Subject: Metering current transformer for our low-voltage boards

Hello,

We build indoor switchboards and meter every 150 A outgoing circuit. We need a window-type current transformer that our fitters slide over the busbar and wire to a 5 A meter. We expect to use 100,000 a year and want to pay no more than €6 each, ex works.

It should be 150/5 A, 50 Hz, class 0.5 from 1.25 to 5 VA, with security factor 5 at 5 VA. The system is 660 V. Please allow 10 mm of creepage from bar to winding and a 3 kV test for one minute. The housing must be UL 94 V-0.

Our bar is 30 x 10 mm and may lie flat or upright. The unit must not twist on it by more than 5 degrees. Some boards use a round cable of up to 20 mm instead. The bar can be unbolted for fitting. Three units sit side by side at 80 mm centres, so 80 mm is the most we can give in width, with 110 mm in height and 50 mm along the bar. Please stay under 600 g. Finished boards travel by lorry and see 15 g shocks.

We supply the bar holders and push-in feet. The feet need slots 11 x 3 mm at the mouth and 12 mm deep, two in each large face, 42 mm apart, centred 2.7 mm above the base.

Meter wires arrive as M5 ring lugs up to 10 mm wide, or bare, 1.5 to 4 mm². Our drivers are set to 2 N·m. After wiring, an inspector seals the terminals with wire of up to 1 mm and must still be able to see the connections. Uncovering the terminals must not leave small loose parts to fall into the board.

Regards,
Purchasing, switchboard division

The designer's answer:

**What 150 A and 5 VA ask of the steel**

The bar is one turn, so 5 A needs 150 / 5 = 30 secondary turns. The burden is 5 VA / (5 A)² = 0.2 ohm. With about 0.03 ohm in the winding, the coil must produce 5 x 0.23 = 1.15 V.

I take a ring with a 43.5 mm bore, 62.5 mm outside and 30 mm long. Its section is 9.5 x 30 = 285 mm², of which about 270 is steel. The flux density is 1.15 / (4.44 x 50 x 30 x 270e-6) = 0.64 T.

- **Accuracy.** Thirty full turns would read about 1% low. I wind four 0.71 mm strands in hand and leave one strand a turn short, giving 29.75 turns and +0.84%. One thick wire could only be trimmed in steps of 3.3%. The estimated errors at rated current are then -0.26% at 5 VA and +0.48% at 1.25 VA. That 0.74% spread takes three quarters of the 1% band, so there is no room for much less steel.
- **Security.** Five times rated current would need 3.2 T. The steel saturates near 2 T, which spares the meter.
- **Copper.** Four strands give 1.58 mm², or 3.2 A/mm².

**A window that holds the bar square**

The width limit and the twist limit decide the window and the core together.

| Choice | Alternative | Why it loses |
|---|---|---|
| Stepped window: 31 x 11 flat and upright, 21 x 21 between | Square, 31 x 31 | The tunnel's corners move out 5.4 mm. With the same ring section the case grows to about 83 mm |
| | Round, about 33 mm | Everything passes, but the bar can turn freely |
| Closed wound ring | Split core that clips round the bar | Two 5 µm joints take about 3.6 ampere-turns, 2.4% of 150 |
| Coil on foam rings in a screwed case | Coil potted in resin | Tens of cubic centimetres of resin and a cure on every unit, against the €6 aim |
| Terminals folded from strip | Tapped brass blocks with separate tags | More pieces and operations for the same contact |

The narrow arms of the window stop a 30 x 10 bar after about 2 degrees. The middle step lets a 23.7 mm round through. A plain cross of two bar slots would pass only 15.6 mm.

The taped coil is 66.7 mm outside. With play and two 2.2 mm walls it sets the case width at 72 mm.

**Keeping 660 V from the winding**

The case splits across the window, so the seam opens a path from bar to coil. A butt joint through the 2.4 mm tunnel wall would give only 2.4 mm of creepage. Instead, a 10 mm sleeve on the rear shell slides over a thinned liner on the front one. The path runs across the liner's end, along the lap and round the sleeve's end, about 12 mm in all.

Two shallow caps hold the wire off the core's edges, and polyester tape covers the winding.

**Holding a 0.4 kg coil without resin**

The coil is 34 mm long in a 36.6 mm hollow, which leaves 1.3 mm at each end. A 2 mm foam ring, adhesive on both faces, is squeezed into each gap. At 15 g the coil pulls with 0.4 x 9.81 x 15 = 59 N. Over two rings of 1,580 mm² that is 0.02 MPa of shear.

Four ribs in each shell stand 0.3 to 0.4 mm off the coil. They stop it before it can cross the 0.7 mm to the tunnel's corners.

**Two newton metres in a plastic case**

A screw at 2 N·m pulls with roughly 2 / (0.2 x 0.005) = 2,000 N. That force must not pass through plastic, which would creep. It runs from screw head through spring washer, saddle and conductor into a tapped brass bridge.

The 1.2 mm strip alone holds 1.5 threads. A drawn collar makes the thread 2.7 mm deep, with about 2,000 / (π x 5 x 2.7 x 0.7) = 67 MPa of shear.

The torque still reaches the case. The bridge's two legs are 12.8 mm apart, centre to centre, so each pushes on its channel with 2,000 / 12.8 = 156 N. Notches in the legs sit on rails in the shells, and small ribs pinch the legs as the case closes.

The terminals stand 21 mm either side of centre, where the ring curves away. Their solder tags hang there without raising the case.

**A cover that takes its screw with it**

Inspectors must see the joints, so the cover is clear. One central screw holds it, on a low bridge between two hoods. The screw leaves its nut after six turns. Three nibs in the cover are then meant to stop its thread from sliding out. The sealing wire passes through the screw's head and an eye in the cover's rear fence.

Wires enter through four arches, 10 mm wide in front and 8.4 mm at the ends. Left open, an unused arch would let a fingertip reach a terminal, which lies only 2.4 mm behind the cover's end face. A 0.6 mm web therefore closes each arch. The fitter snips a slot for his wire in one web per terminal, with the cover in his hand and away from the board.

**Pieces, materials and processes at 100,000 a year**

| Piece | Material | Process and what it asks |
|---|---|---|
| Front and rear shell | PC-ABS V0 | Injection moulded along the window's axis; inner pockets open to the seam |
| Core | Grain-oriented electrical steel, 0.23 mm | Strip wound, tail welded, annealed; an even ring |
| Core cap, 2 | PA6 V0 | Injection moulded; shallow channel, round edges |
| Winding | Enamelled copper | Shuttle wound in one layer, varnished |
| Coil wrap | Polyester tape | Taping head; parts round each lead |
| Pad, 2 | Foam | Die cut; flat ring |
| Terminal, 2 | Brass C260, tinned | Progressive die; one thickness, like legs |
| Saddle, 2 | Steel DC01, plated | Progressive die; hole clear of the bend |
| Cover | PC V0 | Injection moulded; arches hollowed from inside and open to the rim, no slides; 0.6 mm webs must fill |
| Sealing screw | Brass C260, nickel plated | Cold headed, thread rolled, cross drilled |
| Label | Polyester film | Die cut |

Bought: two M5 x 10 hexagon screws with cross recess, two DIN 137 M5 washers, one M3 square nut to DIN 562, four 2.9 x 13 tapping screws, and PTFE sleeves for the two leads.

**Closing it up**

1. Cap the core, wind it, check the ratio, varnish and tape it. Solder its leads to the terminals.
2. Stick a pad in each shell. Lay the coil in the rear shell with the terminals on their rails.
3. Slide in the cover nut, close the front shell and drive four screws.
4. Fit saddles, washers and terminal screws. Test, then apply the label.
5. Fit the cover and turn its screw through the nibs into the nut.

**Against the brief**

| Target | Verdict |
|---|---|
| 150/5 A, class 0.5, 1.25 to 5 VA | To be tested; little to spare at 1.25 VA. Phase displacement and the errors at 5, 20 and 120% of rated current must be worked out first |
| Security factor 5 at 5 VA | To be tested; saturation is calculated near 3 times rated current |
| Bar flat or upright, twist under 5° | Met: 31 x 11 at the tightest place, about 2° |
| Cable 20 mm | Met: 23.7 mm |
| 80 x 110 x 50 mm | Met: 72 x 96 x 41 mm with cover |
| 600 g | Met: 530 g calculated, about 345 g of it core |
| Creepage 10 mm, bar to winding | Met: 12 mm |
| 3 kV for one minute | To be tested |
| V-0 housing | Grades chosen; to be tested at the thinnest walls, 0.6 mm in the cover's webs and about 1 mm at the seam |
| Lugs to 10 mm, wire 1.5 to 4 mm² | Met for lugs: 10 x 9.6 mm flat face. Met for solid wire: 4 mm² is 2.3 mm thick, against 2.75 mm between screw and skirt and a 3.2 mm opening. Flexible wire to be tested |
| 2 N·m at the terminals | To be tested; the legs bear on only a few square millimetres of plastic |
| Seal wire 1 mm, visible joints | Met: 1.5 mm hole, clear cover |
| No small loose parts on uncovering | To be tested: the cover lifts off whole, but its nibs overlap the screw's thread by only 0.1 mm a side. Their hold must be worked out with tolerances, and the nibs enlarged, with a thinner neck on the screw to clear them, if it is too small |
| 15 g shock | To be tested |
| Foot slots | Met: 11 x 3 mm at the mouth, 12 mm deep, two in each face, 42 mm apart, 2.7 mm above the base |
| €6 | Not costed; parts and assembly must be priced before release. Served by the foam mounting, strip terminals, slide-free cover and one cover screw |

These trade-offs come with the design. Where I ask a question, the point stays open until you answer:

- The case does not grip the bar. It relies on your holders, for which an 11 x 10 mm step stays free on each side of the bar. Do they fit it?
- A snipped web stays open, so a wire that moves to another arch calls for a new cover. The terminals carry about 1 V in service, but an open secondary gives dangerous peaks and must be shorted before the meter is removed, at a terminal block that your board needs, under a seal of its own. Will your boards have one?
- Fitting a ring lug means taking off the terminal screw, washer and saddle, which are then loose and could fall into the board. Can your fitters attach the lugs before the unit goes in? If not, the clamp must be changed to keep its parts.
- With a 1.25 VA burden the core saturates only near nine times rated current. Can your meter stand 45 A during a fault?
- Draft leaves the base 0.2 mm high at its front and rear edges, so the feet steady it.

design.py (build123d, millimetres) builds the pieces and their assembly, and ends with product, the parts list, where each made piece names the folder of its shop programs. Its other words: bodies: what moves as one, the first standing still; joins: how the copies of a body hold; joints: a tree, each at 0 in the pose drawn; after: joints that move first; holds_by: the pair that keeps a setting, or hand, or load; flexible: thin and springy; stops: copies that meet at the end of a range; order: each copy with the way it comes from, and how far; show: about six seconds of the product at work; comes_out: pulls right out; in_place: wound, tied or threaded where it sits; yearly: how many are made in a year; spec: the ratings, loads, sizes and flows of such a product; tools: tool points with their payload; harnesses: wires and cables with their ends, holds and runs, cut to length.

FILE: design.py
"""Window current transformer 150/5 A, 0.66 kV, class 0.5, 5 VA, with a sealable terminal cover."""
from functools import cache
from math import cos, radians, sin, tan

from build123d import *


# Case. Levels count from the window's axis, depths from the seam.
WIDTH, HEIGHT, DEPTH = 72, 80, 41
HALF, TOP = DEPTH / 2, HEIGHT / 2
CORNER_R, EDGE_R, DRAFT = 2, 0.8, 0.5
WALL, RIB, ROOT_R = 2.2, 1.2, 0.5
FLOOR = HALF - WALL
WINDOW = [(31, 11), (21, 21), (11, 31)]  # CT window for bar 30x10, flat or upright, or a 23 mm cable
WINDOW_R = 0.4
DECK_W, DECK_D, DECK_LEVEL, DECK_R = 57.2, 32, TOP + 4, 1
BARRIER_W, BARRIER_D, BARRIER_LEVEL, BARRIER_R = 28.6, 28, DECK_LEVEL + 3, 0.6
WELL_D, WELL_PITCH = 6.6, (62.4, 71)
FOOT_W, FOOT_H, SLOT_R, FOOT_X, FOOT_LEVEL = 11, 3, 0.3, 21, -37.3
FOOT_DEPTH = 12  # push-in feet, and a bar holder for a free step of the window, are loose accessories
LABEL_W, LABEL_H, LABEL_T, LABEL_R, LABEL_LEVEL = 40, 11.4, 0.2, 1, 31
FIELD_DEPTH = 0.3
FIELDS = [  # x, level, width, height, corner: for the label and the polarity marks
    (0, LABEL_LEVEL, LABEL_W + 1, LABEL_H + 0.8, 0.5),
    (-25, 27.3, 5.5, 5, 0.3), (25, 27.3, 5.5, 5, 0.3), (0, -31.6, 18, 9.6, 0.3)]

# Joint of the shells
PLAY = 0.2
LIP_T, LIP_H, SIDE_LIP_L, BASE_LIP_L = 1.05, 2, 58, 24
TUNNEL_T, LAP_L, LINER_T, LAP_PLAY = 2.4, 10, 1.05, 0.15  # the tunnel's halves telescope: 12 mm of creepage from bar to coil
LEAD_IN, FLARE = 0.4, 30
SPIGOT_D, SPIGOT_H, SOCKET_D = 6.2, 5.5, 6.6
PILOT_D, CLEAR_D = 2.5, 3.4
FRONT_SEAT, REAR_SEAT = SPIGOT_H + WALL, 6  # floors of the corner wells

# Coil. The core is wound from grain-oriented strip (0.3 W/kg at 1 T). One of the four strands is a turn short (29.75 turns, +0.84%), which makes up for the
# magnetising current: class 0.5 by calculation, from 1.25 to 5 VA.
CORE_BORE, CORE_OD, CORE_H, CORE_STRIP = 43.5, 62.5, 30, 0.23
CAP_T, CAP_END, CAP_H, CAP_R, CAP_PLAY, CAP_DRAFT = 0.6, 0.8, 3.8, 0.8, 0.3, 0.7
TURNS, WIRE_D, STRANDS, SHORT_STRANDS, WINDING_T, WRAP_T = 30, 0.71, 4, 1, 1, 0.2
RING_R, CORE_BUILD = (CORE_OD + CORE_BORE) / 4, (CORE_OD - CORE_BORE) / 2
CAP_W, CAP_TOP = CORE_BUILD + 2 * (CAP_PLAY + CAP_T), CORE_H / 2 + CAP_END
COIL_R = RING_R + CAP_W / 2 + WINDING_T
WINDING_GAP, LEAD_ANGLE, LEAD_DEPTH, LEAD_HOLE, LEAD_L = 6, 9, 11, 3.5, 27
PAD_T = 2  # drawn free; the coil squeezes it by 35%
CRADLE_R, CRADLE_L, CRADLE_T, CRADLE_H = COIL_R + WRAP_T + 0.3, 12, 1.4, 12  # ribs that keep the coil off the tunnel

# Terminals, ISO M5 x 0.8, for a ring lug to DIN 46234 (10 wide) or wire to 4 mm2. Drops count from the contact face.
TERMINAL_X, TERMINAL_M, TERMINAL_PITCH, TERMINAL_L, CLAMP_TURNS = 21, 5, 0.8, 10, 4
PLATE_L, PLATE_T, PLATE_BEND_R, CONTACT_LEVEL = 10, 1.2, 1, DECK_LEVEL + 3
PLATE_W = 14
COLLAR_H = 1.5
NOTCH_DROP, NOTCH_W, NOTCH_DEPTH, NOTCH_R = 7.6, 2, 1.5, 0.5
LEG_DROP, TAG_DROP, TAG_W, TAG_EYE_DROP, TAG_EYE_D = 10.6, 16.5, 4, 13.2, 2.4
SEAT_PLAY = 0.2  # at the mouths of the terminals' channels and the nut's pocket
CHANNEL_W = PLATE_L + SEAT_PLAY
CRUSH_R, CRUSH_PITCH, CRUSH = 0.3, 7, 0.1  # ribs that pinch a terminal's legs as the case is screwed shut
SADDLE_W, SADDLE_T, SADDLE_BEND_R, SADDLE_HOLE = 10, 0.8, 0.4, 5.3
SKIRT_AT, SKIRT_DROP, SKIRT_PLAY = PLATE_L / 2 + 0.25, 4.2, 0.5
RECESS_DEPTH = DECK_LEVEL - CONTACT_LEVEL + SKIRT_DROP + SKIRT_PLAY
WASHER_D, WASHER_BORE, WASHER_T = 10, 5.3, 0.5  # wave washer, pressed flat
CLAMP_LIFT = CLAMP_TURNS * TERMINAL_PITCH

# Cover. Heights count from its rim.
COVER_W, COVER_D, COVER_H, COVER_T, COVER_R, COVER_DRAFT = 56.8, 31.4, 12, 1.4, 1.2, 0.6
BRIDGE_W, BRIDGE_H, HOOD_SLOPE = 20, 6, 13
FENCE_Y, FENCE_T, FENCE_H = 11, 1.4, 10
BOSS_D = 7
ARCH_H, FRONT_ARCH_W, END_ARCH_W, SHUT_OFF = 9.5, 10, 8.4, 3
WEB_T = 0.6  # closes each arch, flush with the outside; the fitter snips a slot in it for his wire
EYE_X, EYE_D, EYE_H = -5, 2.4, 3.4  # for the sealing wire

# Sealing screw, M3, and its nut
SEAL_M, SEAL_PITCH, SEAL_L, SEAL_THREAD_L, SEAL_TIP, SEAL_TURNS = 3, 0.5, 8, 3.8, 0.4, 6
SEAL_NECK_D = SEAL_M - 0.65 * SEAL_PITCH
KEEPER_D, NIB_R, NIB_H = 2.8, 0.4, 0.8  # three nibs in the cover's hole: the thread is screwed past them and is then captive
SEAL_HEAD_D, SEAL_HEAD_H, SEAL_HEAD_R = 5.8, 6, 1.2
CROSS_W, CROSS_DEPTH, CROSS_MOUTH_D, CROSS_FLOOR_D = 0.8, 1.6, 2.8, 1.2  # for a flat blade or a PH1 tip
SEAL_HOLE_D, SEAL_HOLE_H = 1.5, 2
NUT_AF, NUT_H = 5.5, 1.8  # DIN 562 M3
POCKET_W, POCKET_H = NUT_AF + SEAT_PLAY, NUT_H + 2 * SEAT_PLAY
CEILING_LEVEL = BARRIER_LEVEL - WALL

STANDING = (Align.CENTER, Align.CENTER, Align.MIN)
HANGING = (Align.CENTER, Align.CENTER, Align.MAX)
SIDES = (-1, 1)


def lean(length, angle=DRAFT):
    return length * tan(radians(angle))


def downward(x, y, z):
    return Location((x, y, z), (180, 0, 0))


def drafted(w, h, r, length, angle=DRAFT):
    """A block with round corners that narrows as it rises."""
    with BuildPart() as block:
        with BuildSketch():
            RectangleRounded(w, h, r)
        extrude(amount=length)
        draft(block.faces().sort_by(Axis.Z)[1:-1], Plane.XY, angle)
    return block.part


def corner_pins(d, start, end):
    """A drafted pin in each corner, d across at its start."""
    with BuildPart() as pins:
        with Locations(Pos(Z=start) if end > start else downward(0, 0, start)), GridLocations(*WELL_PITCH, 2, 2):
            Cone(d / 2, d / 2 - lean(abs(end - start)), abs(end - start), align=STANDING)
    return pins.part


def tunnel(wall, start, end):
    """The window's stepped shape, larger by a wall at the seam; it narrows from start to end."""
    grow = wall + lean(abs(start))
    with BuildPart() as steps:
        for w, h in WINDOW:
            step = drafted(w + 2 * grow, h + 2 * grow, WINDOW_R - lean(HALF) + grow, abs(end - start))
            add((Pos(Z=start) if end > start else downward(0, 0, start)) * step)
    return steps.part


def rib(length, thickness, height):
    """A rib that hangs from z = 0, with a lead-in at its free end."""
    with BuildPart() as blade:
        add(downward(0, 0, 0) * drafted(length, thickness, NOTCH_R + lean(height), height))
        chamfer(blade.edges().group_by(Axis.Z)[0], thickness / 6)
    return blade.part


def shell_outside(seat, fields):
    """Half the case before it is hollowed: it lies on its seam, with the terminals toward +y."""
    with BuildPart() as body:
        add(drafted(WIDTH, HEIGHT, CORNER_R, HALF))
        fillet(body.edges().group_by(Axis.Z)[-1], EDGE_R)
        for w, level, r, depth in [(DECK_W, DECK_LEVEL, DECK_R, DECK_D), (BARRIER_W, BARRIER_LEVEL, BARRIER_R, BARRIER_D)]:
            step = drafted(w, level, r, depth / 2)
            add(Pos(Y=level / 2) * step.fillet(0.7 * r, step.edges().group_by(Axis.Z)[-1]))
        add(tunnel(0, HALF, 0), mode=Mode.SUBTRACT)
        fillet(body.faces().sort_by(Axis.Z)[-1].inner_wires()[0].edges(), WINDOW_R)
        add(corner_pins(WELL_D, HALF, seat), mode=Mode.SUBTRACT)
        for side in SIDES:
            add(downward(side * FOOT_X, FOOT_LEVEL, HALF) * drafted(FOOT_W, FOOT_H, SLOT_R, FOOT_DEPTH), mode=Mode.SUBTRACT)
        with BuildSketch(Plane.XY.offset(HALF)):
            for x, level, w, h, r in fields:
                with Locations((x, level)):
                    RectangleRounded(w, h, r)
        extrude(amount=-FIELD_DEPTH, mode=Mode.SUBTRACT)
    return body.part


@cache
def shell_room():
    """The hollow of a shell, round its tunnel, corner posts, cradle, foot pockets and nut cage, with a railed channel for each terminal."""
    with BuildPart() as room:
        add(drafted(WIDTH - 2 * WALL, HEIGHT - 2 * WALL, CORNER_R / 2, FLOOR))
        level, depth = DECK_LEVEL - WALL, DECK_D / 2 - WALL
        add(Pos(Y=level / 2) * drafted(2 * (TERMINAL_X - WALL) - CHANNEL_W, level, BARRIER_R, depth))
        add(Pos(Y=CEILING_LEVEL / 2) * drafted(BARRIER_W - 2 * WALL, CEILING_LEVEL, BARRIER_R, BARRIER_D / 2 - WALL))
        rail = rib(2 * NOTCH_DEPTH + SEAT_PLAY, NOTCH_W + SEAT_PLAY / 2, depth - 2 * LEAD_IN)
        for side in SIDES:
            add(Pos(side * TERMINAL_X, level / 2) * drafted(CHANNEL_W, level, SLOT_R, depth))
            with Locations((side * TERMINAL_X, CONTACT_LEVEL - NOTCH_DROP, depth)), GridLocations(CHANNEL_W, 0, 2, 1):
                add(rail, mode=Mode.SUBTRACT)
        add(tunnel(TUNNEL_T, FLOOR, 0), mode=Mode.SUBTRACT)
        fillet(room.edges().group_by(Axis.Z)[-1], ROOT_R)
        add(corner_pins(WELL_D + 2 * (RIB + lean(FLOOR)), FLOOR, 0), mode=Mode.SUBTRACT)
        cradle = rib(CRADLE_L, CRADLE_T, CRADLE_H)
        with Locations((0, 0, FLOOR)), PolarLocations(CRADLE_R + CRADLE_L / 2, 4, 45):
            add(cradle, mode=Mode.SUBTRACT)
        for side in SIDES:
            pocket = drafted(FOOT_W + 2 * RIB, FOOT_H + 2 * RIB, SLOT_R + RIB, FOOT_DEPTH + RIB - WALL)
            add(downward(side * FOOT_X, FOOT_LEVEL, FLOOR) * pocket, mode=Mode.SUBTRACT)
        level, depth = CEILING_LEVEL - POCKET_H / 2, BARRIER_D / 2 - WALL
        cage = drafted(POCKET_W + 2 * RIB, POCKET_H + 2 * RIB, RIB / 2, DECK_D / 2 - RIB)
        add(downward(0, level, DECK_D / 2 - RIB) * cage, mode=Mode.SUBTRACT)
        with Locations((0, level)):
            Box(POCKET_W, POCKET_H, POCKET_W / 2, align=STANDING)
        add(Pos(Y=level) * drafted(CLEAR_D, POCKET_H, SLOT_R, depth))
    return room.part


@cache
def shell_seats():
    """Openings on the seam for the sealing screw, the terminals and the saddles' skirts."""
    with BuildPart() as seats:
        with Locations(Plane.ZX.offset(TOP)):
            Cylinder(CLEAR_D / 2, BARRIER_LEVEL - TOP + WALL, align=STANDING)
        depth = PLATE_W / 2 + CRUSH_R - CRUSH
        inner, outer = SKIRT_AT + SADDLE_T + SKIRT_PLAY, CHANNEL_W / 2 + lean(depth, SHUT_OFF)
        recess = drafted(inner + outer, 2 * RECESS_DEPTH, ROOT_R, depth, SHUT_OFF)
        for side in SIDES:
            seat = Pos(side * TERMINAL_X, DECK_LEVEL)
            add(seat * drafted(CHANNEL_W, 2 * (WALL + 2 * SLOT_R), SLOT_R, depth))
            add(seat * drafted(CHANNEL_W + 2 * LEAD_IN, 2 * NOTCH_DROP, 2 * LEAD_IN, 2 * LEAD_IN, FLARE))
            add(seat * Pos(X=side * (outer - inner) / 2) * recess)
            with Locations(seat * Pos(Z=depth)), GridLocations(CRUSH_PITCH, 0, 2, 1):
                Cylinder(CRUSH_R, 3 * WALL, rotation=(90, 0, 0), mode=Mode.SUBTRACT)
    return seats.part


def lips(play):
    """The laps of the seam along the sides and the base."""
    with BuildSketch() as laps:
        inset = WALL - LIP_T / 2
        with GridLocations(WIDTH - 2 * inset, 0, 2, 1):
            Rectangle(LIP_T + 2 * play, SIDE_LIP_L + 4 * play)
        with Locations((0, inset - TOP)):
            Rectangle(BASE_LIP_L + 4 * play, LIP_T + 2 * play)
    return laps.sketch


def make_front_shell():
    with BuildPart() as front:
        add(shell_outside(FRONT_SEAT, FIELDS))
        add([shell_room(), shell_seats()], mode=Mode.SUBTRACT)
        extrude(lips(LAP_PLAY), LIP_H + 2 * PLAY, mode=Mode.SUBTRACT)
        add(tunnel(2 * TUNNEL_T, LAP_L + 2 * PLAY, 0) - tunnel(LINER_T, LAP_L + 2 * PLAY, 0), mode=Mode.SUBTRACT)
        add(corner_pins(SOCKET_D, 0, SPIGOT_H), mode=Mode.SUBTRACT)
        with GridLocations(*WELL_PITCH, 2, 2):
            Hole(CLEAR_D / 2)
    return front.part


def make_rear_shell():
    with BuildPart() as rear:
        add(shell_outside(REAR_SEAT, FIELDS[1:]))  # wells, slots and fields as in front
        add([shell_room(), shell_seats()], mode=Mode.SUBTRACT)
        extrude(lips(0), -LIP_H)
        add(corner_pins(SPIGOT_D, 0, -SPIGOT_H))
        chamfer(rear.edges().group_by(Axis.Z)[0], LEAD_IN)
        add(corner_pins(PILOT_D, -SPIGOT_H, REAR_SEAT), mode=Mode.SUBTRACT)
        add(tunnel(TUNNEL_T, 0, -LAP_L) - tunnel(LINER_T + LAP_PLAY, -LAP_L, 0))  # a sleeve over the front shell's tunnel
        chamfer(rear.faces().sort_by(Axis.Z)[0].inner_wires()[0].edges(), LEAD_IN)
    return rear.part


def make_core():
    with BuildPart() as core:
        Cylinder(CORE_OD / 2, CORE_H)
        Hole(CORE_BORE / 2)
    return core.part


def cap_outside():
    with BuildPart() as ring:
        with BuildSketch(Plane.XZ) as section:
            with Locations((RING_R, CAP_H / 2)):
                Trapezoid(CAP_W, CAP_H, 90 - CAP_DRAFT)
            fillet(section.vertices().group_by(Axis.Y)[-1], CAP_R)
        revolve(axis=Axis.Z)
    return ring.part


def make_core_cap():
    """It covers one end of the core with both edges, and holds the wire off the steel."""
    with BuildPart() as cap:
        add(cap_outside())
        with BuildSketch(Plane.XZ) as channel:
            with Locations((RING_R, (CAP_H - CAP_END) / 2)):
                Trapezoid(CAP_W - 2 * CAP_T, CAP_H - CAP_END, 90 - CAP_DRAFT)
            fillet(channel.vertices().group_by(Axis.Y)[-1], CAP_T / 4)
        revolve(axis=Axis.Z, mode=Mode.SUBTRACT)
    return cap.part


def coil_layer(under, thickness):
    """A layer wound round the capped core, over what lies under it."""
    with BuildPart() as layer:
        with BuildSketch(Plane.XZ), Locations((RING_R, 0)):
            for grow, mode in [(under + thickness, Mode.ADD), (under, Mode.SUBTRACT)]:
                RectangleRounded(CAP_W + 2 * grow, 2 * (CAP_TOP + grow), CAP_R + grow, mode=mode)
        revolve(axis=Axis.Z)
    return layer.part


def make_winding():
    """The room that one layer of turns fills, with the bow of the wire."""
    with BuildPart() as winding:
        add(coil_layer(0, WINDING_T))
        with Locations((0, COIL_R)):  # the gap between the first turn and the last is drawn on the outside only
            Box(WINDING_GAP, CORE_BUILD, CORE_H, mode=Mode.SUBTRACT)
    return winding.part


def make_coil_wrap():
    with BuildPart() as wrap:
        add(coil_layer(WINDING_T, WRAP_T))
        with Locations(*[Rot(Z=side * LEAD_ANGLE) * Pos(0, COIL_R, -LEAD_DEPTH) for side in SIDES]):
            Cylinder(LEAD_HOLE / 2, 2 * WINDING_T, rotation=(90, 0, 0), mode=Mode.SUBTRACT)  # the tape parts round each lead
    return wrap.part


def make_pad():
    """Foam tape, adhesive on both faces: it bonds the coil to a shell."""
    with BuildPart() as pad:
        Cylinder(CORE_OD / 2, PAD_T, align=HANGING)
        Hole(CORE_BORE / 2)
    return pad.part


def leg_edge():
    """One edge of a terminal's leg, from the notch down: half widths and drops."""
    half, upper, lower = PLATE_L / 2, NOTCH_DROP - NOTCH_W / 2, NOTCH_DROP + NOTCH_W / 2
    return [(half, upper), (half - NOTCH_DEPTH, upper), (half - NOTCH_DEPTH, lower), (half, lower), (half, LEG_DROP), (TAG_W / 2, TAG_DROP)]


def make_terminal():
    """A bridge of strip with a flat contact face and a tapped collar. Each leg is notched for a shell's rails and ends in a solder tag."""
    with BuildPart() as terminal:
        with BuildSketch(Plane.YZ), Locations((0, -TAG_DROP)):
            RectangleRounded(PLATE_W, 2 * TAG_DROP, PLATE_BEND_R + PLATE_T)
            RectangleRounded(PLATE_W - 2 * PLATE_T, 2 * (TAG_DROP - PLATE_T), PLATE_BEND_R, mode=Mode.SUBTRACT)
        extrude(amount=PLATE_L, both=True)
        with BuildSketch(Plane.XZ) as outline:
            edge = [(PLATE_L / 2, 0), *leg_edge()]
            Polygon(*[(-x, -drop) for x, drop in edge], *[(x, -drop) for x, drop in edge[::-1]], align=None)
            fillet(outline.vertices().filter_by_position(Axis.Y, -LEG_DROP - NOTCH_R, -NOTCH_R), NOTCH_R)
            with Locations((0, -TAG_EYE_DROP)):
                Circle(TAG_EYE_D / 2, mode=Mode.SUBTRACT)
        extrude(amount=PLATE_W, both=True, mode=Mode.INTERSECT)
        Cylinder((TERMINAL_M + PLATE_T) / 2, PLATE_T + COLLAR_H, align=HANGING)
        Hole(TERMINAL_M / 2)
    return terminal.part


def make_saddle():
    """A flat clamp plate, open toward both wire arches. Its skirt slides down the terminal's inner edge:
    it keeps the plate from turning, and shuts a bare wire in beside the screw."""
    with BuildPart() as saddle:
        with BuildSketch(Plane.YZ) as section:
            back = SKIRT_AT + SADDLE_T
            Polygon((-PLATE_L / 2, 0), (SKIRT_AT, 0), (SKIRT_AT, -SKIRT_DROP), (back, -SKIRT_DROP), (back, SADDLE_T), (-PLATE_L / 2, SADDLE_T), align=None)
            fillet(section.vertices().sort_by_distance((back, SADDLE_T))[0], SADDLE_BEND_R + SADDLE_T)
            fillet(section.vertices().sort_by_distance((SKIRT_AT, 0))[0], SADDLE_BEND_R)
        extrude(amount=SADDLE_W / 2, both=True)
        Hole(SADDLE_HOLE / 2)
    return saddle.part


def cover_form(inset):
    """Two hoods with a low bridge between them: the outside, or with an inset the hollow."""
    with BuildPart() as form:
        add(drafted(COVER_W - 2 * inset, COVER_D - 2 * inset, COVER_R - inset / 3, COVER_H - inset, COVER_DRAFT))
        with BuildSketch(Plane.XZ) as trough:
            low = BRIDGE_W / 2 + lean(inset, 45 - HOOD_SLOPE / 2)
            high, floor = low + lean(COVER_H, HOOD_SLOPE), BRIDGE_H - inset
            Polygon((-low, floor), (low, floor), (high, floor + COVER_H), (-high, floor + COVER_H), align=None)
            fillet(trough.vertices().group_by(Axis.Y)[0], COVER_R / 2 + inset)
        extrude(amount=COVER_D, both=True, mode=Mode.SUBTRACT)
        fillet(form.edges().group_by(Axis.Z)[-1], (COVER_R - inset / 3) / 2)
    return form.part


def wire_ports(reach=COVER_T):
    """Arches open to the rim, one in front of each terminal and one in each end. They stop a web short of the cover's outside."""
    front = [(Plane.XZ.offset(COVER_D / 2 - 2 * COVER_T), side * TERMINAL_X, FRONT_ARCH_W) for side in SIDES]
    ends = [(Plane(origin=(side * (COVER_W / 2 - 2 * COVER_T), 0, 0), x_dir=(0, side, 0), z_dir=(side, 0, 0)), 0, END_ARCH_W) for side in SIDES]
    with BuildPart() as ports:
        for plane, x, w in front + ends:
            with BuildSketch(plane), Locations((x, 0)):
                spring = ARCH_H - w / 2
                foot = w / 2 + lean(spring, SHUT_OFF)
                Polygon((-foot, 0), (foot, 0), (w / 2, spring), (-w / 2, spring), align=None)
                with Locations((0, spring)):
                    Circle(w / 2)
            extrude(amount=2 * COVER_T + reach)
        block = drafted(COVER_W + 4 * COVER_T, COVER_D + 4 * COVER_T, COVER_R, COVER_H)
        add(block - drafted(COVER_W - 2 * WEB_T, COVER_D - 2 * WEB_T, COVER_R, COVER_H, COVER_DRAFT), mode=Mode.SUBTRACT)
    return ports.part


def cover_outside():
    with BuildPart() as body:
        add(cover_form(0))
        with BuildSketch(Plane.YZ), Locations(*[(side * FENCE_Y, (BRIDGE_H + FENCE_H) / 2) for side in SIDES]):
            Trapezoid(FENCE_T, FENCE_H - BRIDGE_H, 90 - SHUT_OFF)
        extrude(amount=BRIDGE_W / 2 + COVER_T, both=True)
    return body.part


def make_cover():
    with BuildPart() as cover:
        add(cover_outside())
        add(cover_form(COVER_T), mode=Mode.SUBTRACT)
        add(wire_ports(), mode=Mode.SUBTRACT)
        drop = BRIDGE_H - COVER_T - (BARRIER_LEVEL - DECK_LEVEL)
        with Locations(downward(0, 0, BRIDGE_H - COVER_T)):
            Cone(BOSS_D / 2, BOSS_D / 2 - lean(drop, SHUT_OFF), drop, align=STANDING)
        Hole(CLEAR_D / 2)
        with Locations((0, 0, BRIDGE_H)), PolarLocations(KEEPER_D / 2 + NIB_R, 3, 90):
            Cylinder(NIB_R, NIB_H, align=HANGING)
        with Locations((EYE_X, FENCE_Y, BRIDGE_H - COVER_T)):
            Cone(EYE_D / 2, EYE_D / 2 - lean(EYE_H), EYE_H, align=STANDING, mode=Mode.SUBTRACT)  # opens an eye in the rear fence
    return cover.part


def make_sealing_screw():
    with BuildPart() as screw:
        Cylinder(SEAL_HEAD_D / 2, SEAL_HEAD_H, align=STANDING)
        fillet(screw.edges().sort_by(Axis.Z)[-1], SEAL_HEAD_R)
        Cylinder(SEAL_NECK_D / 2, SEAL_L, align=HANGING)
        with Locations((0, 0, -SEAL_L)):
            Cylinder(SEAL_M / 2, SEAL_THREAD_L, align=STANDING)
        chamfer(screw.edges().sort_by(Axis.Z)[0], SEAL_TIP)
        with Locations((0, 0, SEAL_HEAD_H)):
            Box(2 * SEAL_HEAD_D, CROSS_W, CROSS_DEPTH, align=HANGING, mode=Mode.SUBTRACT)
            Box(CROSS_W, 2 * SEAL_HEAD_D, CROSS_DEPTH, align=HANGING, mode=Mode.SUBTRACT)
            Cone(CROSS_FLOOR_D / 2, CROSS_MOUTH_D / 2, CROSS_DEPTH, align=HANGING, mode=Mode.SUBTRACT)
        with Locations(Plane.YZ), Locations((0, SEAL_HOLE_H)):
            Hole(SEAL_HOLE_D / 2)
    return screw.part


def make_label():
    with BuildPart() as label:
        with BuildSketch():
            RectangleRounded(LABEL_W, LABEL_H, LABEL_R)
        extrude(amount=LABEL_T)
    return label.part


def make_terminal_screw(af=8, head=3.5, recess_d=4.8, recess_w=0.9, recess=2.6):
    with BuildPart() as screw:
        Cylinder(af / 2 / cos(radians(30)), head, align=STANDING)
        chamfer(screw.edges().filter_by(GeomType.CIRCLE), 0.5)
        with BuildSketch():
            RegularPolygon(af / 2, 6, major_radius=False)
        extrude(amount=head, mode=Mode.INTERSECT)
        Cylinder(TERMINAL_M / 2, TERMINAL_L, align=HANGING)
        chamfer(screw.edges().sort_by(Axis.Z)[0], 0.6)
        for plane in (Plane.XZ, Plane.YZ):
            with BuildSketch(plane), Locations((0, head - recess / 2)):
                Trapezoid(recess_d, recess, 63.5, rotation=180)
            extrude(amount=recess_w / 2, both=True, mode=Mode.SUBTRACT)
        with Locations((0, 0, head)):
            Cone(recess_w, recess_d / 3, recess, align=HANGING, mode=Mode.SUBTRACT)
    return screw.part


def make_spring_washer():
    with BuildPart() as washer:
        Cylinder(WASHER_D / 2, WASHER_T, align=STANDING)
        Hole(WASHER_BORE / 2)
    return washer.part


def make_cover_nut():
    with BuildPart() as nut:
        Box(NUT_AF, NUT_AF, NUT_H, align=STANDING)
        Hole(SEAL_M / 2)
    return nut.part


def make_case_screw(d=2.9, length=13, point=2.3, head_d=5.5, head=2.4):
    with BuildPart() as screw:
        Cylinder(head_d / 2, head, align=STANDING)
        fillet(screw.edges().sort_by(Axis.Z)[-1], 1)
        Cylinder(d / 2, length - point, align=HANGING)
        with Locations((0, 0, -length)):
            Cone(0.3, d / 2, point, align=STANDING)
    return screw.part


# Places in the product
FRONT = Location((0, 0, TOP), (90, 0, 0))
REAR = Rot(Z=180) * FRONT
TERMINALS = [Location((side * TERMINAL_X, 0, TOP + CONTACT_LEVEL)) for side in SIDES]
SEAL_Z = TOP + DECK_LEVEL + BRIDGE_H

if __name__ == "__main__":
    cap, pad, case_screw = make_core_cap(), make_pad(), make_case_screw()
    terminal, saddle, washer, screw = make_terminal(), make_saddle(), make_spring_washer(), make_terminal_screw()
    assembly = Compound(children=[
        REAR * make_rear_shell(),  # Rear shell-1
        FRONT * make_front_shell(),  # Front shell-1
        *[FRONT * Pos(Z=FRONT_SEAT) * place * case_screw for place in GridLocations(*WELL_PITCH, 2, 2)],  # Case screw
        FRONT * make_core(),  # Core-1
        *[place * Pos(Z=CAP_TOP - CAP_H) * cap for place in (REAR, FRONT)],  # Core cap
        FRONT * make_winding(),  # Winding-1
        FRONT * make_coil_wrap(),  # Coil wrap-1
        *[place * Pos(Z=FLOOR) * pad for place in (REAR, FRONT)],  # Pad
        *[place * terminal for place in TERMINALS],  # Terminal
        *[place * Rot(Z=90 * side) * saddle for side, place in zip(SIDES, TERMINALS)],  # Saddle
        *[place * Pos(Z=SADDLE_T) * washer for place in TERMINALS],  # Spring washer
        *[place * Pos(Z=SADDLE_T + WASHER_T) * Rot(Z=30) * screw for place in TERMINALS],  # Terminal screw
        Location((0, 0, TOP + CEILING_LEVEL - NUT_H)) * make_cover_nut(),  # Cover nut-1
        Location((0, 0, TOP + DECK_LEVEL)) * make_cover(),  # Cover-1
        Location((0, 0, SEAL_Z)) * Rot(Z=-25) * make_sealing_screw(),  # Sealing screw-1
        FRONT * Pos(0, LABEL_LEVEL, HALF - FIELD_DEPTH) * make_label(),  # Label-1
    ])


def lead(n, side):
    """One sleeved end of the winding, with a slack bow; it is hooked through the eye of its terminal's front tag and soldered."""
    start = [side * COIL_R * sin(radians(LEAD_ANGLE)), LEAD_DEPTH, TOP + COIL_R * cos(radians(LEAD_ANGLE))]
    eye = [side * (TERMINAL_X - TAG_EYE_D / 2), PLATE_T - PLATE_W / 2, TOP + CONTACT_LEVEL - TAG_EYE_DROP]
    return {"name": f"Lead S{n}", "after": "Terminal-2",
            "ends": {"coil": {"on": "Winding-1", "by": "lead", "at": start, "out": [0, -1, 1]},
                     "tag": {"on": f"Terminal-{n}", "by": "solder", "at": eye, "out": [-side, 1, 0]}},
            "runs": [["coil", LEAD_L, "tag"]],
            # The lead is the winding's own four strands in a PTFE sleeve
            "wires": [[f"S{n}", "coil.1", "tag.1", f"1.5 mm2 PTFE {'red' if n == 1 else 'black'}", 5]]}


UP, FORWARD, BACK = [0, 0, 1], [0, -1, 0], [0, 1, 0]
CLAMP_OPEN, SCREW_OUT, SEAL_OUT = 360 * CLAMP_TURNS, 360 * TERMINAL_L / TERMINAL_PITCH, 360 * COVER_H / SEAL_PITCH
UNCOVERED = {"seal": SEAL_OUT, "cover": COVER_H}
POLES = list(enumerate(SIDES, 1))

product = {
    "name": "Window current transformer 150/5 A",
    "yearly": 100000,
    "pieces": {
        "Front shell": {"folder": "front_shell", "material": "PC-ABS V0", "finish": "black plastic"},
        "Rear shell": {"folder": "rear_shell", "material": "PC-ABS V0", "finish": "black plastic"},
        "Core": {"folder": "core", "material": "grain-oriented electrical steel", "finish": "steel"},
        "Core cap": {"folder": "core_cap", "material": "PA6 V0", "finish": "white plastic"},
        "Winding": {"folder": "winding", "material": "copper winding", "finish": "copper"},
        "Coil wrap": {"folder": "coil_wrap", "material": "insulation winding", "finish": "yellow plastic", "flexible": True},
        "Pad": {"folder": "pad", "material": "foam", "finish": "grey foam"},
        "Terminal": {"folder": "terminal", "material": "brass C260", "finish": "tin",
                     "threads": [{"male": False, "d": TERMINAL_M, "pitch": TERMINAL_PITCH, "from": [0, 0, 0], "to": [0, 0, -PLATE_T - COLLAR_H]}]},
        "Saddle": {"folder": "saddle", "material": "steel DC01", "finish": "nickel"},
        "Cover": {"folder": "cover", "material": "PC V0", "finish": "clear"},
        "Sealing screw": {"folder": "sealing_screw", "material": "brass C260", "finish": "nickel",
                          "threads": [{"male": True, "d": SEAL_M, "pitch": SEAL_PITCH, "from": [0, 0, SEAL_THREAD_L - SEAL_L], "to": [0, 0, -SEAL_L]}]},
        "Label": {"folder": "label", "material": "polyester film", "finish": "white plastic"},
        "Terminal screw": {"bought": "hexagon screw with cross recess PH2, M5 x 10, GB/T 29.2", "material": "steel", "finish": "nickel", "grams": 2.8,
                           "threads": [{"male": True, "d": TERMINAL_M, "pitch": TERMINAL_PITCH, "from": [0, 0, 0], "to": [0, 0, -TERMINAL_L]}]},
        "Spring washer": {"bought": "DIN137 M5", "finish": "nickel"},
        "Cover nut": {"bought": "square nut M3, DIN 562", "material": "steel", "finish": "zinc steel", "grams": 0.35,
                      "threads": [{"male": False, "d": SEAL_M, "pitch": SEAL_PITCH, "from": [0, 0, NUT_H], "to": [0, 0, 0]}]},
        "Case screw": {"bought": "TAPPING 2.9x13"},
    },
    "bodies": {"case": ["Rear shell-1"], "cover": ["Cover-1"], "seal": ["Sealing screw-1"],
               **{f"screw {n}": [f"Terminal screw-{n}"] for n, _ in POLES},
               # Saddle and spring washer are each loose on the screw, and rise together
               **{f"saddle {n}": [f"Saddle-{n}", f"Spring washer-{n}"] for n, _ in POLES}},
    "joins": [*[[piece, f"Core cap-{n}", "glue"] for piece in ("Core-1", "Winding-1") for n in (1, 2)],  # varnish
              ["Coil wrap-1", "Winding-1", "glue"], ["Label-1", "Front shell-1", "glue"],  # self-adhesive
              ["Pad-1", "Rear shell-1", "glue"], ["Pad-2", "Front shell-1", "glue"],
              ["Pad-1", "Coil wrap-1", "glue"], ["Pad-2", "Coil wrap-1", "glue"],
              *[[f"Terminal-{n}", shell, "press"] for n, _ in POLES for shell in ("Rear shell-1", "Front shell-1")]],
    # The sealing screw leaves its nut after 6 turns, and then lifts off with the cover
    # A terminal screw leaves its thread after 11 turns; the rest is a lift by hand, and the saddle comes off with it
    "joints": [
        {"name": "seal", "type": "screw", "on": "case", "moves": "seal", "at": [0, 0, SEAL_Z], "axis": UP,
         "pitch": SEAL_PITCH, "range": [0, SEAL_OUT], "comes_out": True},
        {"name": "cover", "type": "slide", "on": "case", "moves": "cover", "at": [0, 0, SEAL_Z], "axis": UP,
         "range": [0, COVER_H], "after": {"seal": SEAL_OUT}, "comes_out": True, "holds_by": "hand"},
        *[{"name": f"screw {n}", "type": "screw", "on": "case", "moves": f"screw {n}", "at": [side * TERMINAL_X, 0, TOP + CONTACT_LEVEL], "axis": UP,
           "pitch": TERMINAL_PITCH, "range": [0, SCREW_OUT], "after": UNCOVERED, "comes_out": True} for n, side in POLES],
        *[{"name": f"saddle {n}", "type": "slide", "on": "case", "moves": f"saddle {n}", "at": [side * TERMINAL_X, 0, TOP + CONTACT_LEVEL], "axis": UP,
           "range": [0, CLAMP_LIFT], "after": {**UNCOVERED, f"screw {n}": CLAMP_OPEN}} for n, side in POLES],
    ],
    "stops": [{"joint": "cover", "at": 0, "between": ["Cover-1", "Front shell-1"]},
              *[{"joint": f"saddle {n}", "at": 0, "between": [f"Saddle-{n}", f"Terminal-{n}"]} for n, _ in POLES],
              *[{"joint": f"saddle {n}", "at": CLAMP_LIFT, "between": [f"Spring washer-{n}", f"Terminal screw-{n}"]} for n, _ in POLES]],
    "harnesses": [lead(n, side) for n, side in POLES],
    "order": [
        {"group": "coil", "steps": [{"put": ["Core cap-1"]},
                                    {"put": ["Core-1"], "from": FORWARD, "travel": 35},
                                    {"put": ["Core cap-2"], "from": FORWARD, "travel": 25},
                                    {"put": ["Winding-1"], "in_place": "wound"},
                                    {"put": ["Coil wrap-1"], "in_place": "wound"},
                                    {"put": ["Terminal-1", "Terminal-2"], "from": UP, "travel": 15}]},  # soldered on, away from the case
        {"group": "front", "steps": [{"put": ["Front shell-1"]}, {"put": ["Pad-2"], "from": BACK, "travel": 30}]},
        {"put": ["Rear shell-1"]},
        {"put": ["Pad-1"], "from": FORWARD, "travel": 30},
        {"put": ["@coil"], "from": FORWARD, "travel": 45},
        {"put": ["Cover nut-1"], "from": FORWARD, "travel": 30},
        {"put": ["@front"], "from": FORWARD, "travel": 40},
        {"put": [f"Case screw-{n}" for n in range(1, 5)], "from": FORWARD, "travel": 30},
        {"put": ["Saddle-1", "Saddle-2"], "from": UP, "travel": 15},
        {"put": ["Spring washer-1", "Spring washer-2"], "from": UP, "travel": 15},
        {"put": ["Terminal screw-1", "Terminal screw-2"], "from": UP, "travel": 20},
        {"put": ["Label-1"], "from": FORWARD, "travel": 10},
        {"put": ["Cover-1"], "from": UP, "travel": 20},
        {"put": ["Sealing screw-1"], "from": UP, "travel": 20},
    ],
    "show": [{"move": {"seal": 360 * SEAL_TURNS}, "seconds": 1.2},
             {"move": UNCOVERED, "seconds": 0.6},
             {"move": {"screw 1": CLAMP_OPEN, "screw 2": CLAMP_OPEN, "saddle 1": CLAMP_LIFT, "saddle 2": CLAMP_LIFT}, "seconds": 1.2},
             {"move": {"screw 1": 0, "screw 2": 0, "saddle 1": 0, "saddle 2": 0}, "seconds": 1.2},
             {"move": {"seal": 360 * SEAL_TURNS, "cover": 0}, "seconds": 0.6},
             {"move": {"seal": 0}, "seconds": 1.2}],
    "spec": {"size": [WIDTH, DEPTH, TOP + DECK_LEVEL + COVER_H], "grams": 530,
             # Volts and amps are the busbar's; the terminals, behind the webs of the wire arches, carry 5 A at 1 V
             "volts": 660, "amps": 150, "hz": 50, "ka": 9, "watts_lost": 1, "cooling": "AN", "ip": 20,
             "mates": [["Front shell-1", "CT window 30"], ["Rear shell-1", "CT window 30"]],
             "swap": {"pull": FORWARD, "grip": "Front shell-1", "release": "unbolt the busbar", "live": False, "tools": True},
             "loads": [{"joint": f"screw {n}", "newton_metres": 2} for n, _ in POLES]},  # tightening torque
}
